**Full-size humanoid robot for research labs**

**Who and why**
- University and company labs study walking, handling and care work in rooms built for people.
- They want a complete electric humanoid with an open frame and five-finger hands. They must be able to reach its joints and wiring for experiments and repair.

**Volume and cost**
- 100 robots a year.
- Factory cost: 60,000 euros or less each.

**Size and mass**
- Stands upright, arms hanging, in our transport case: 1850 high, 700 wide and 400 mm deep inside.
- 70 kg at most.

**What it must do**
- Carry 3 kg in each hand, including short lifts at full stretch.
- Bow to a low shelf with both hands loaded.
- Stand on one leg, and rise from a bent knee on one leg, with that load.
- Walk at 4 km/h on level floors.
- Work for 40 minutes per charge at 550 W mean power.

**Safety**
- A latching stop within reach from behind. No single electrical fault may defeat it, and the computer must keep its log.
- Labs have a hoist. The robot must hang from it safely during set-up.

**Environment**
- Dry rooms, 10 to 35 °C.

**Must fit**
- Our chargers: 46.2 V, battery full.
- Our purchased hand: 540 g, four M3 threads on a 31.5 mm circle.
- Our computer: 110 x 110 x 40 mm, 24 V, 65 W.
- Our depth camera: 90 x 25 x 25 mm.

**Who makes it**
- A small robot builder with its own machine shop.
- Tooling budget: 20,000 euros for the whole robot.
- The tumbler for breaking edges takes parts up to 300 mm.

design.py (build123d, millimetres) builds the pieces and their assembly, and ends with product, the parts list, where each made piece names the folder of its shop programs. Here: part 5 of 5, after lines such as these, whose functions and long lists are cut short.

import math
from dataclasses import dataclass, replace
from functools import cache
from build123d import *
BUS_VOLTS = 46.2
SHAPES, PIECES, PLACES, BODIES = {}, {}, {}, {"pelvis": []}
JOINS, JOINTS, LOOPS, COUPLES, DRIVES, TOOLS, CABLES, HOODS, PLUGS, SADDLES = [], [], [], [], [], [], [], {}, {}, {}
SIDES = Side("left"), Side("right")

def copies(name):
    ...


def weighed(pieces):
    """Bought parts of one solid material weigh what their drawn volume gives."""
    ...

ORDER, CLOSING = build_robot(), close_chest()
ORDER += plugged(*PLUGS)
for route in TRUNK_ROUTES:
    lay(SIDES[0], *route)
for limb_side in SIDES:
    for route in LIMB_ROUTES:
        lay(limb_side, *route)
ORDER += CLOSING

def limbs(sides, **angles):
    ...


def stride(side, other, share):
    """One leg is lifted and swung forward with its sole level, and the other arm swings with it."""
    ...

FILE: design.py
def grip(share):
    return limbs(SIDES, index_finger=65 * share, middle_finger=65 * share, ring_finger=65 * share, little_finger=65 * share, thumb_swing=30 * share, thumb=20 * share)


def poses(moves):
    """Each move with all axes named: those that it doesn't change hold their angle."""
    pose = dict.fromkeys((entry["joint"] for entry in DRIVES), 0)
    return [{**move, "move": (pose := {**pose, **move["move"]})} for move in moves]


LEFT, RIGHT = SIDES
SHOW = [
    {"move": limbs(SIDES, shoulder_roll=18), "seconds": 0.4},
    {"move": {**stride(LEFT, RIGHT, 1), **limbs(SIDES, elbow=-40), "waist yaw": -8}, "seconds": 0.8},
    {"move": {**stride(LEFT, RIGHT, 0), **stride(RIGHT, LEFT, 1), "waist yaw": 8}, "seconds": 0.9},
    {"move": {**stride(RIGHT, LEFT, 0), **limbs(SIDES, shoulder_pitch=-50, shoulder_roll=15, upper_arm_yaw=6, wrist_roll=15), "waist yaw": 0, "waist pitch": 20, "neck pitch": 15}, "seconds": 1.1},
    {"move": {**grip(1), **limbs(SIDES, wrist_pitch=15)}, "seconds": 0.5},
    {"move": {**limbs(SIDES, shoulder_pitch=-25, elbow=-95, forearm_yaw=50, wrist_roll=-15), "waist pitch": 0, "waist yaw": 40, "waist roll": 8, "neck pitch": -8, "neck yaw": 35, "neck roll": 8}, "seconds": 1.3},
    {"move": {**grip(0), **limbs([RIGHT], shoulder_pitch=-100, shoulder_roll=35, elbow=-70), "waist yaw": 0, "waist roll": 0, "neck yaw": -20, "neck roll": 0}, "seconds": 1.1},
]

if __name__ == "__main__":
    assembly = Compound(children=[
        *copies("Pelvis plate"),  # Pelvis plate
        *copies("Waist seat"),  # Waist seat
        *copies("Waist fork"),  # Waist fork
        *copies("Chest fork"),  # Chest fork
        *copies("Waist drive gear housing"),  # Waist drive gear housing
        *copies("Waist drive motor housing"),  # Waist drive motor housing
        *copies("Waist drive end shield"),  # Waist drive end shield
        *copies("Waist drive rotor shaft"),  # Waist drive rotor shaft
        *copies("Waist drive cap"),  # Waist drive cap
        *copies("Magnet cup 4"),  # Magnet cup 4
        *copies("Waist driver"),  # Waist driver
        *copies("Waist carrier"),  # Waist carrier
        *copies("Idler plate"),  # Idler plate
        *copies("Idler cheek"),  # Idler cheek
        *copies("Waist drive long gear housing"),  # Waist drive long gear housing
        *copies("Chest core"),  # Chest core
        *copies("Power board"),  # Power board
        *copies("Lifting lug"),  # Lifting lug
        *copies("Left hip bracket"),  # Left hip bracket
        *copies("Left outer thigh"),  # Left outer thigh
        *copies("Hip drive gear housing"),  # Hip drive gear housing
        *copies("Hip drive motor housing"),  # Hip drive motor housing
        *copies("Hip drive end shield"),  # Hip drive end shield
        *copies("Hip drive rotor shaft"),  # Hip drive rotor shaft
        *copies("Hip drive cap"),  # Hip drive cap
        *copies("Hip cradle"),  # Hip cradle
        *copies("Leg drive housing"),  # Leg drive housing
        *copies("Leg drive lid"),  # Leg drive lid
        *copies("Planet carrier"),  # Planet carrier
        *copies("Output ring"),  # Output ring
        *copies("Ring gear"),  # Ring gear
        *copies("Sun"),  # Sun
        *copies("Rotor hub"),  # Rotor hub
        *copies("Carrier plate"),  # Carrier plate
        *copies("Planet"),  # Planet
        *copies("Phase bar"),  # Phase bar
        *copies("Leg driver"),  # Leg driver
        *copies("Right hip bracket"),  # Right hip bracket
        *copies("Right outer thigh"),  # Right outer thigh
        *copies("Left inner thigh"),  # Left inner thigh
        *copies("Knee crank"),  # Knee crank
        *copies("Left shank"),  # Left shank
        *copies("Foot"),  # Foot
        *copies("Sole plate"),  # Sole plate
        *copies("Sole"),  # Sole
        *copies("Ankle cross"),  # Ankle cross
        *copies("Ankle crank"),  # Ankle crank
        *copies("Arm drive gear housing"),  # Arm drive gear housing
        *copies("Arm drive motor housing"),  # Arm drive motor housing
        *copies("Arm drive end shield"),  # Arm drive end shield
        *copies("Arm drive rotor shaft"),  # Arm drive rotor shaft
        *copies("Arm drive cap"),  # Arm drive cap
        *copies("Magnet cup 3"),  # Magnet cup 3
        *copies("Arm driver"),  # Arm driver
        *copies("Short ankle rod"),  # Short ankle rod
        *copies("Long ankle rod"),  # Long ankle rod
        *copies("Knee rod"),  # Knee rod
        *copies("Knee pin"),  # Knee pin
        *copies("Right inner thigh"),  # Right inner thigh
        *copies("Right shank"),  # Right shank
        *copies("Forearm sleeve"),  # Forearm sleeve
        *copies("Elbow bracket"),  # Elbow bracket
        *copies("Left forearm frame"),  # Left forearm frame
        *copies("Wrist link"),  # Wrist link
        *copies("Hand mount"),  # Hand mount
        *copies("Small crank"),  # Small crank
        *copies("Wrist drive gear housing"),  # Wrist drive gear housing
        *copies("Wrist drive motor housing"),  # Wrist drive motor housing
        *copies("Wrist drive end shield"),  # Wrist drive end shield
        *copies("Wrist drive rotor shaft"),  # Wrist drive rotor shaft
        *copies("Wrist drive cap"),  # Wrist drive cap
        *copies("Magnet cup 2.5"),  # Magnet cup 2.5
        *copies("Wrist driver"),  # Wrist driver
        *copies("Wrist roll rod"),  # Wrist roll rod
        *copies("Wrist pitch rod"),  # Wrist pitch rod
        *copies("Left forearm cover"),  # Left forearm cover
        *copies("Elbow stem"),  # Elbow stem
        *copies("Upper arm sleeve"),  # Upper arm sleeve
        *copies("Left shoulder bracket"),  # Left shoulder bracket
        *copies("Shoulder seat"),  # Shoulder seat
        *copies("Shoulder drive gear housing"),  # Shoulder drive gear housing
        *copies("Shoulder drive motor housing"),  # Shoulder drive motor housing
        *copies("Shoulder drive end shield"),  # Shoulder drive end shield
        *copies("Shoulder drive rotor shaft"),  # Shoulder drive rotor shaft
        *copies("Shoulder drive cap"),  # Shoulder drive cap
        *copies("Shoulder housing"),  # Shoulder housing
        *copies("Right forearm frame"),  # Right forearm frame
        *copies("Right forearm cover"),  # Right forearm cover
        *copies("Right shoulder bracket"),  # Right shoulder bracket
        *copies("Left neck bracket"),  # Left neck bracket
        *copies("Neck rod"),  # Neck rod
        *copies("Right neck bracket"),  # Right neck bracket
        *copies("Neck base"),  # Neck base
        *copies("Neck cross"),  # Neck cross
        *copies("Neck column"),  # Neck column
        *copies("Head post"),  # Head post
        *copies("Wrist drive long gear housing"),  # Wrist drive long gear housing
        *copies("Head cage"),  # Head cage
        *copies("Neck guard"),  # Neck guard
        *copies("Back cage"),  # Back cage
        *copies("Front cage"),  # Front cage
        *copies("Pin 4x12"),  # Pin 4x12
        *copies("Waist drive bearing outer ring"),  # Waist drive bearing outer ring
        *copies("Waist drive bearing inner ring"),  # Waist drive bearing inner ring
        *copies("Waist reducer 51 carrier"),  # Waist reducer 51 carrier
        *copies("Waist reducer 51 ring gear"),  # Waist reducer 51 ring gear
        *copies("Waist reducer 51 sun"),  # Waist reducer 51 sun
        *copies("Waist drive stator"),  # Waist drive stator
        *copies("Waist drive rotor"),  # Waist drive rotor
        *copies("Ball bearing 10x15x4 outer ring"),  # Ball bearing 10x15x4 outer ring
        *copies("Ball bearing 10x15x4 inner ring"),  # Ball bearing 10x15x4 inner ring
        *copies("Pin 3x20"),  # Pin 3x20
        *copies("Cap screw M3x50"),  # Cap screw M3x50
        *copies("Code disc 10"),  # Code disc 10
        *copies("Encoder magnet 4"),  # Encoder magnet 4
        *copies("Spindle 2x43.5"),  # Spindle 2x43.5
        *copies("Spindle guide 2"),  # Spindle guide 2
        *copies("Pin 4x8"),  # Pin 4x8
        *copies("Cap screw M5x14"),  # Cap screw M5x14
        *copies("Waist driver socket"),  # Waist driver socket
        *copies("Waist driver plug"),  # Waist driver plug
        *copies("Cap screw M2x5"),  # Cap screw M2x5
        *copies("Countersunk screw M4x14"),  # Countersunk screw M4x14
        *copies("Cap screw M5x22"),  # Cap screw M5x22
        *copies("Inertial unit"),  # Inertial unit
        *copies("Countersunk screw M5x16"),  # Countersunk screw M5x16
        *copies("Ball bearing 25x32x4 outer ring"),  # Ball bearing 25x32x4 outer ring
        *copies("Ball bearing 25x32x4 inner ring"),  # Ball bearing 25x32x4 inner ring
        *copies("Waist reducer 100 carrier"),  # Waist reducer 100 carrier
        *copies("Waist reducer 100 ring gear"),  # Waist reducer 100 ring gear
        *copies("Waist reducer 100 sun"),  # Waist reducer 100 sun
        *copies("Pin 3x32"),  # Pin 3x32
        *copies("Cap screw M3x60"),  # Cap screw M3x60
        *copies("Spindle 2x55"),  # Spindle 2x55
        *copies("Countersunk screw M5x14"),  # Countersunk screw M5x14
        *copies("Countersunk screw M4x16"),  # Countersunk screw M4x16
        *copies("Waist reducer 51 wide carrier"),  # Waist reducer 51 wide carrier
        *copies("Waist reducer 51 wide ring gear"),  # Waist reducer 51 wide ring gear
        *copies("Waist reducer 51 wide sun"),  # Waist reducer 51 wide sun
        *copies("Battery plug"),  # Battery plug
        *copies("Battery plug contact"),  # Battery plug contact
        *copies("Leg outlet socket"),  # Leg outlet socket
        *copies("Leg outlet plug"),  # Leg outlet plug
        *copies("Arm outlet socket"),  # Arm outlet socket
        *copies("Arm outlet plug"),  # Arm outlet plug
        *copies("Neck outlet socket"),  # Neck outlet socket
        *copies("Neck outlet plug"),  # Neck outlet plug
        *copies("Waist outlet socket"),  # Waist outlet socket
        *copies("Waist outlet plug"),  # Waist outlet plug
        *copies("Brake outlet socket"),  # Brake outlet socket
        *copies("Brake outlet plug"),  # Brake outlet plug
        *copies("Computer outlet socket"),  # Computer outlet socket
        *copies("Computer outlet plug"),  # Computer outlet plug
        *copies("Panel outlet socket"),  # Panel outlet socket
        *copies("Panel outlet plug"),  # Panel outlet plug
        *copies("Cap screw M3x8"),  # Cap screw M3x8
        *copies("Network switch"),  # Network switch
        *copies("Cap screw M3x18"),  # Cap screw M3x18
        *copies("Brake resistor"),  # Brake resistor
        *copies("Cap screw M3x14"),  # Cap screw M3x14
        *copies("Pin 5x12"),  # Pin 5x12
        *copies("Cap screw M5x50"),  # Cap screw M5x50
        *copies("Network plug"),  # Network plug
        *copies("Ball bearing 17x40x12 outer ring"),  # Ball bearing 17x40x12 outer ring
        *copies("Ball bearing 17x40x12 inner ring"),  # Ball bearing 17x40x12 inner ring
        *copies("Hip drive bearing outer ring"),  # Hip drive bearing outer ring
        *copies("Hip drive bearing inner ring"),  # Hip drive bearing inner ring
        *copies("Hip reducer 31 carrier"),  # Hip reducer 31 carrier
        *copies("Hip reducer 31 ring gear"),  # Hip reducer 31 ring gear
        *copies("Hip reducer 31 sun"),  # Hip reducer 31 sun
        *copies("Hip drive stator"),  # Hip drive stator
        *copies("Hip drive rotor"),  # Hip drive rotor
        *copies("Ball bearing 12x18x4 outer ring"),  # Ball bearing 12x18x4 outer ring
        *copies("Ball bearing 12x18x4 inner ring"),  # Ball bearing 12x18x4 inner ring
        *copies("Pin 4x24"),  # Pin 4x24
        *copies("Cap screw M4x60"),  # Cap screw M4x60
        *copies("Code disc 12"),  # Code disc 12
        *copies("Spindle 2x52.5"),  # Spindle 2x52.5
        *copies("Cap screw M6x14"),  # Cap screw M6x14
        *copies("Cap screw M5x12"),  # Cap screw M5x12
        *copies("Crossed roller bearing 60x90x13 outer ring"),  # Crossed roller bearing 60x90x13 outer ring
        *copies("Crossed roller bearing 60x90x13 inner ring"),  # Crossed roller bearing 60x90x13 inner ring
        *copies("Thin section bearing 90x106x8 outer ring"),  # Thin section bearing 90x106x8 outer ring
        *copies("Thin section bearing 90x106x8 inner ring"),  # Thin section bearing 90x106x8 inner ring
        *copies("Leg drive stator"),  # Leg drive stator
        *copies("Leg drive rotor"),  # Leg drive rotor
        *copies("Planet pin"),  # Planet pin
        *copies("Planet needle bearing"),  # Planet needle bearing
        *copies("Shim 82"),  # Shim 82
        *copies("Shim 60"),  # Shim 60
        *copies("Code disc 17"),  # Code disc 17
        *copies("Spindle 2x34"),  # Spindle 2x34
        *copies("Pin 5x10"),  # Pin 5x10
        *copies("Pin 4x10"),  # Pin 4x10
        *copies("Cap screw M4x10"),  # Cap screw M4x10
        *copies("Countersunk screw M4x12"),  # Countersunk screw M4x12
        *copies("Leg driver socket"),  # Leg driver socket
        *copies("Leg driver plug"),  # Leg driver plug
        *copies("Countersunk screw M3x10"),  # Countersunk screw M3x10
        *copies("Cap screw M5x16"),  # Cap screw M5x16
        *copies("Countersunk screw M6x20"),  # Countersunk screw M6x20
        *copies("Pin 4x16"),  # Pin 4x16
        *copies("Countersunk screw M6x18"),  # Countersunk screw M6x18
        *copies("Button screw M3x8"),  # Button screw M3x8
        *copies("Flanged bush 8"),  # Flanged bush 8
        *copies("Puller pin 8x50"),  # Puller pin 8x50
        *copies("Puller pin 8x18"),  # Puller pin 8x18
        *copies("Arm drive bearing outer ring"),  # Arm drive bearing outer ring
        *copies("Arm drive bearing inner ring"),  # Arm drive bearing inner ring
        *copies("Arm reducer 36 carrier"),  # Arm reducer 36 carrier
        *copies("Arm reducer 36 ring gear"),  # Arm reducer 36 ring gear
        *copies("Arm reducer 36 sun"),  # Arm reducer 36 sun
        *copies("Arm drive stator"),  # Arm drive stator
        *copies("Arm drive rotor"),  # Arm drive rotor
        *copies("Ball bearing 6x10x3 outer ring"),  # Ball bearing 6x10x3 outer ring
        *copies("Ball bearing 6x10x3 inner ring"),  # Ball bearing 6x10x3 inner ring
        *copies("Pin 2.5x18"),  # Pin 2.5x18
        *copies("Cap screw M2.5x50"),  # Cap screw M2.5x50
        *copies("Code disc 6"),  # Code disc 6
        *copies("Encoder magnet 3"),  # Encoder magnet 3
        *copies("Spindle 2x40.5"),  # Spindle 2x40.5
        *copies("Pin 3x8"),  # Pin 3x8
        *copies("Cap screw M4x8"),  # Cap screw M4x8
        *copies("Arm driver socket"),  # Arm driver socket
        *copies("Arm driver plug"),  # Arm driver plug
        *copies("Countersunk screw M4x10"),  # Countersunk screw M4x10
        *copies("Rod end M5 eye"),  # Rod end M5 eye
        *copies("Lock nut M5"),  # Lock nut M5
        *copies("Rod end M5 ball"),  # Rod end M5 ball
        *copies("Cap screw M5x25"),  # Cap screw M5x25
        *copies("Knee crank bush"),  # Knee crank bush
        *copies("Knee rod bush"),  # Knee rod bush
        *copies("Crank pin washer"),  # Crank pin washer
        *copies("Pin 10x24"),  # Pin 10x24
        *copies("Cap screw M6x10"),  # Cap screw M6x10
        *copies("Countersunk screw M4x30"),  # Countersunk screw M4x30
        *copies("Cap screw M4x25"),  # Cap screw M4x25
        *copies("Arm reducer 30 flexspline"),  # Arm reducer 30 flexspline
        *copies("Arm reducer 30 circular spline"),  # Arm reducer 30 circular spline
        *copies("Arm reducer 30 wave generator"),  # Arm reducer 30 wave generator
        *copies("Edge grommet 7"),  # Edge grommet 7
        *copies("Flanged bush 4"),  # Flanged bush 4
        *copies("Pin 4x20"),  # Pin 4x20
        *copies("Wrist drive bearing outer ring"),  # Wrist drive bearing outer ring
        *copies("Wrist drive bearing inner ring"),  # Wrist drive bearing inner ring
        *copies("Wrist reducer 30 carrier"),  # Wrist reducer 30 carrier
        *copies("Wrist reducer 30 ring gear"),  # Wrist reducer 30 ring gear
        *copies("Wrist reducer 30 sun"),  # Wrist reducer 30 sun
        *copies("Wrist drive stator"),  # Wrist drive stator
        *copies("Wrist drive rotor"),  # Wrist drive rotor
        *copies("Ball bearing 5x9x3 outer ring"),  # Ball bearing 5x9x3 outer ring
        *copies("Ball bearing 5x9x3 inner ring"),  # Ball bearing 5x9x3 inner ring
        *copies("Pin 2x10"),  # Pin 2x10
        *copies("Cap screw M2x40"),  # Cap screw M2x40
        *copies("Code disc 5"),  # Code disc 5
        *copies("Encoder magnet 2.5"),  # Encoder magnet 2.5
        *copies("Spindle 1.5x30"),  # Spindle 1.5x30
        *copies("Spindle guide 1.5"),  # Spindle guide 1.5
        *copies("Pin 2x5"),  # Pin 2x5
        *copies("Wrist driver socket"),  # Wrist driver socket
        *copies("Wrist driver plug"),  # Wrist driver plug
        *copies("Countersunk screw M2x6"),  # Countersunk screw M2x6
        *copies("Countersunk screw M2.5x6"),  # Countersunk screw M2.5x6
        *copies("Rod end M3 eye"),  # Rod end M3 eye
        *copies("Lock nut M3"),  # Lock nut M3
        *copies("Rod end M3 ball"),  # Rod end M3 ball
        *copies("Button screw M3x16"),  # Button screw M3x16
        *copies("Left palm"),  # Left palm
        *copies("Finger"),  # Finger
        *copies("Finger tip"),  # Finger tip
        *copies("Finger link"),  # Finger link
        *copies("Thumb base"),  # Thumb base
        *copies("Thumb"),  # Thumb
        *copies("Countersunk screw M3x16"),  # Countersunk screw M3x16
        *copies("Countersunk screw M3x12"),  # Countersunk screw M3x12
        *copies("Pin 4x30"),  # Pin 4x30
        *copies("Arm reducer 100 flexspline"),  # Arm reducer 100 flexspline
        *copies("Arm reducer 100 circular spline"),  # Arm reducer 100 circular spline
        *copies("Arm reducer 100 wave generator"),  # Arm reducer 100 wave generator
        *copies("Edge grommet 21"),  # Edge grommet 21
        *copies("Shoulder drive bearing outer ring"),  # Shoulder drive bearing outer ring
        *copies("Shoulder drive bearing inner ring"),  # Shoulder drive bearing inner ring
        *copies("Shoulder reducer 80 flexspline"),  # Shoulder reducer 80 flexspline
        *copies("Shoulder reducer 80 circular spline"),  # Shoulder reducer 80 circular spline
        *copies("Shoulder reducer 80 wave generator"),  # Shoulder reducer 80 wave generator
        *copies("Shoulder drive stator"),  # Shoulder drive stator
        *copies("Shoulder drive rotor"),  # Shoulder drive rotor
        *copies("Ball bearing 8x12x3.5 outer ring"),  # Ball bearing 8x12x3.5 outer ring
        *copies("Ball bearing 8x12x3.5 inner ring"),  # Ball bearing 8x12x3.5 inner ring
        *copies("Pin 2.5x22"),  # Pin 2.5x22
        *copies("Code disc 8"),  # Code disc 8
        *copies("Spindle 2x42.5"),  # Spindle 2x42.5
        *copies("Cap screw M4x12"),  # Cap screw M4x12
        *copies("Cap screw M4x14"),  # Cap screw M4x14
        *copies("Right palm"),  # Right palm
        *copies("Flanged bush 5"),  # Flanged bush 5
        *copies("Puller pin 5x28"),  # Puller pin 5x28
        *copies("Puller pin 5x16"),  # Puller pin 5x16
        *copies("Wrist reducer 64 carrier"),  # Wrist reducer 64 carrier
        *copies("Wrist reducer 64 ring gear"),  # Wrist reducer 64 ring gear
        *copies("Wrist reducer 64 sun"),  # Wrist reducer 64 sun
        *copies("Pin 2x14"),  # Pin 2x14
        *copies("Cap screw M2x45"),  # Cap screw M2x45
        *copies("Spindle 1.5x35"),  # Spindle 1.5x35
        *copies("Cap screw M2.5x8"),  # Cap screw M2.5x8
        *copies("Depth camera"),  # Depth camera
        *copies("Cap screw M3x12"),  # Cap screw M3x12
        *copies("Tapping screw"),  # Tapping screw
        *copies("Cap screw M4x55"),  # Cap screw M4x55
        *copies("Computer"),  # Computer
        *copies("Cap screw M4x45"),  # Cap screw M4x45
        *copies("Supply plug"),  # Supply plug
        *copies("USB plug"),  # USB plug
        *copies("Battery"),  # Battery
        *copies("Cap screw M4x80"),  # Cap screw M4x80
        *copies("Stop button"),  # Stop button
        *copies("Stop button nut"),  # Stop button nut
        *copies("Power button"),  # Power button
        *copies("Power button nut"),  # Power button nut
        *copies("Charging socket"),  # Charging socket
        *copies("Charging socket nut"),  # Charging socket nut
        *copies("Cap screw M3x10"),  # Cap screw M3x10
        *copies("Lifting eye"),  # Lifting eye
        *copies("Cable saddle 3"),  # Cable saddle 3
        *copies("Cable saddle 3 round tube 84"),  # Cable saddle 3 round tube 84
        *copies("Cable saddle 5 high"),  # Cable saddle 5 high
        *copies("Cable saddle 5 tall"),  # Cable saddle 5 tall
        *copies("Cable saddle 5"),  # Cable saddle 5
        *copies("Cable saddle 5 for tube 85"),  # Cable saddle 5 for tube 85
        *copies("Cable saddle 3 for tube 41"),  # Cable saddle 3 for tube 41
        *copies("Cable saddle 7 high"),  # Cable saddle 7 high
        *copies("Cable saddle 7 round tube 84"),  # Cable saddle 7 round tube 84
        *copies("Cable saddle 7"),  # Cable saddle 7
        *copies("Cable saddle 4"),  # Cable saddle 4
        *copies("Cable saddle 4 high"),  # Cable saddle 4 high
        *copies("Cable saddle 4 for tube 70"),  # Cable saddle 4 for tube 70
        *copies("Cable saddle 4 for tube 56"),  # Cable saddle 4 for tube 56
    ])

    product = {
        "name": "Fourier GR-1 humanoid robot, open skeleton version",
        "yearly": 100,
        "pieces": weighed(PIECES),
        "bodies": BODIES,
        "joins": JOINS,
        "joints": JOINTS,
        "loops": LOOPS,
        "couples": COUPLES,
        "drives": DRIVES,
        "tools": TOOLS,
        "balances": True,
        "tolerances": {"together": [["Planet carrier", "Carrier plate"]]},  # reamed through both for the planets' pins and the dowels, and kept as a pair
        # Rails. 46.2 V, 60 A: the battery, with its own protection, is pushed onto an XT90 plug on the power board, without a lead; a 60 A main fuse follows the plug.
        #   Drives: six fused chains from that board, each leg 40 A on an XT60 (its ankles 8 A, from an outlet of the knee's driver), waist 15 A, each arm with its hand 8 A, neck 4 A.
        #   Their plus closes through two MOSFETs in series, so that a stop leaves no voltage on any limb; their minus is never switched.
        #   Each MOSFET has its own high-side driver and its own opening contact in the stop button, on the panel cable (1 A fuse).
        #   A monitor precharges the drives, sees a MOSFET, a contact or the chopper that has stuck, and keeps the drives off after a stop until the power button is pressed anew.
        #   Braking: a chopper on the drives' side of the MOSFETs switches the brake resistor in above 49 V (14 A in pulses; 5 A time-lag fuse, brake cable, thermal fuse in the resistor).
        #   24 V, 3 A: the power board's step-down (5 A fuse, enabled by the power button); one cable to the computer and its fan, one (1 A fuse) to the network switch.
        #   5 V, 1 A: the computer's USB, one cable to the depth camera and one to the inertial unit. Charging: 46.2 V through a 5 A fuse.
        # Each motor's three leads, which in the leg drives are copper bars of 6.2 mm2 inside the lid, and its thermistor are soldered to the driver in its own drive.
        #   That takes supply and data from its limb's chain, makes its own 3.3 V and 12 V, and carries the sensors of rotor and output.
        #   Phase current, rated and peak, and the driver's fuse: leg driver 30 A, 120 A, the chain's 40 A (hip pitch, knee);
        #   waist driver 13 A, 40 A, 15 A (hip roll and yaw, waist); arm driver 5 A, 14 A, 5 A (shoulder, arm, ankle); wrist driver 1.4 A, 4.5 A, 2 A (wrist, neck).
        #   The supply's current is the phase current times the share of top speed; each driver limits it to its fuse, and lowers its torque as the winding warms.
        #   The chains' data pairs run from the network switch's six multidrop ports over the power board. The hands have their controllers in the palm. No drive has a brake.
        "cables": CABLES,
        "order": ORDER,
        "show": poses(SHOW),
        "spec": {"size": [536, 327, 1650], "grams": 55000, "volts": BUS_VOLTS, "watts": 550,
                 "loads": [{"on": tool["on"], "newtons": 10 * tool["payload_kg"], "way": [0, 0, -1], "at": tool["at"]} for tool in TOOLS]},
    }
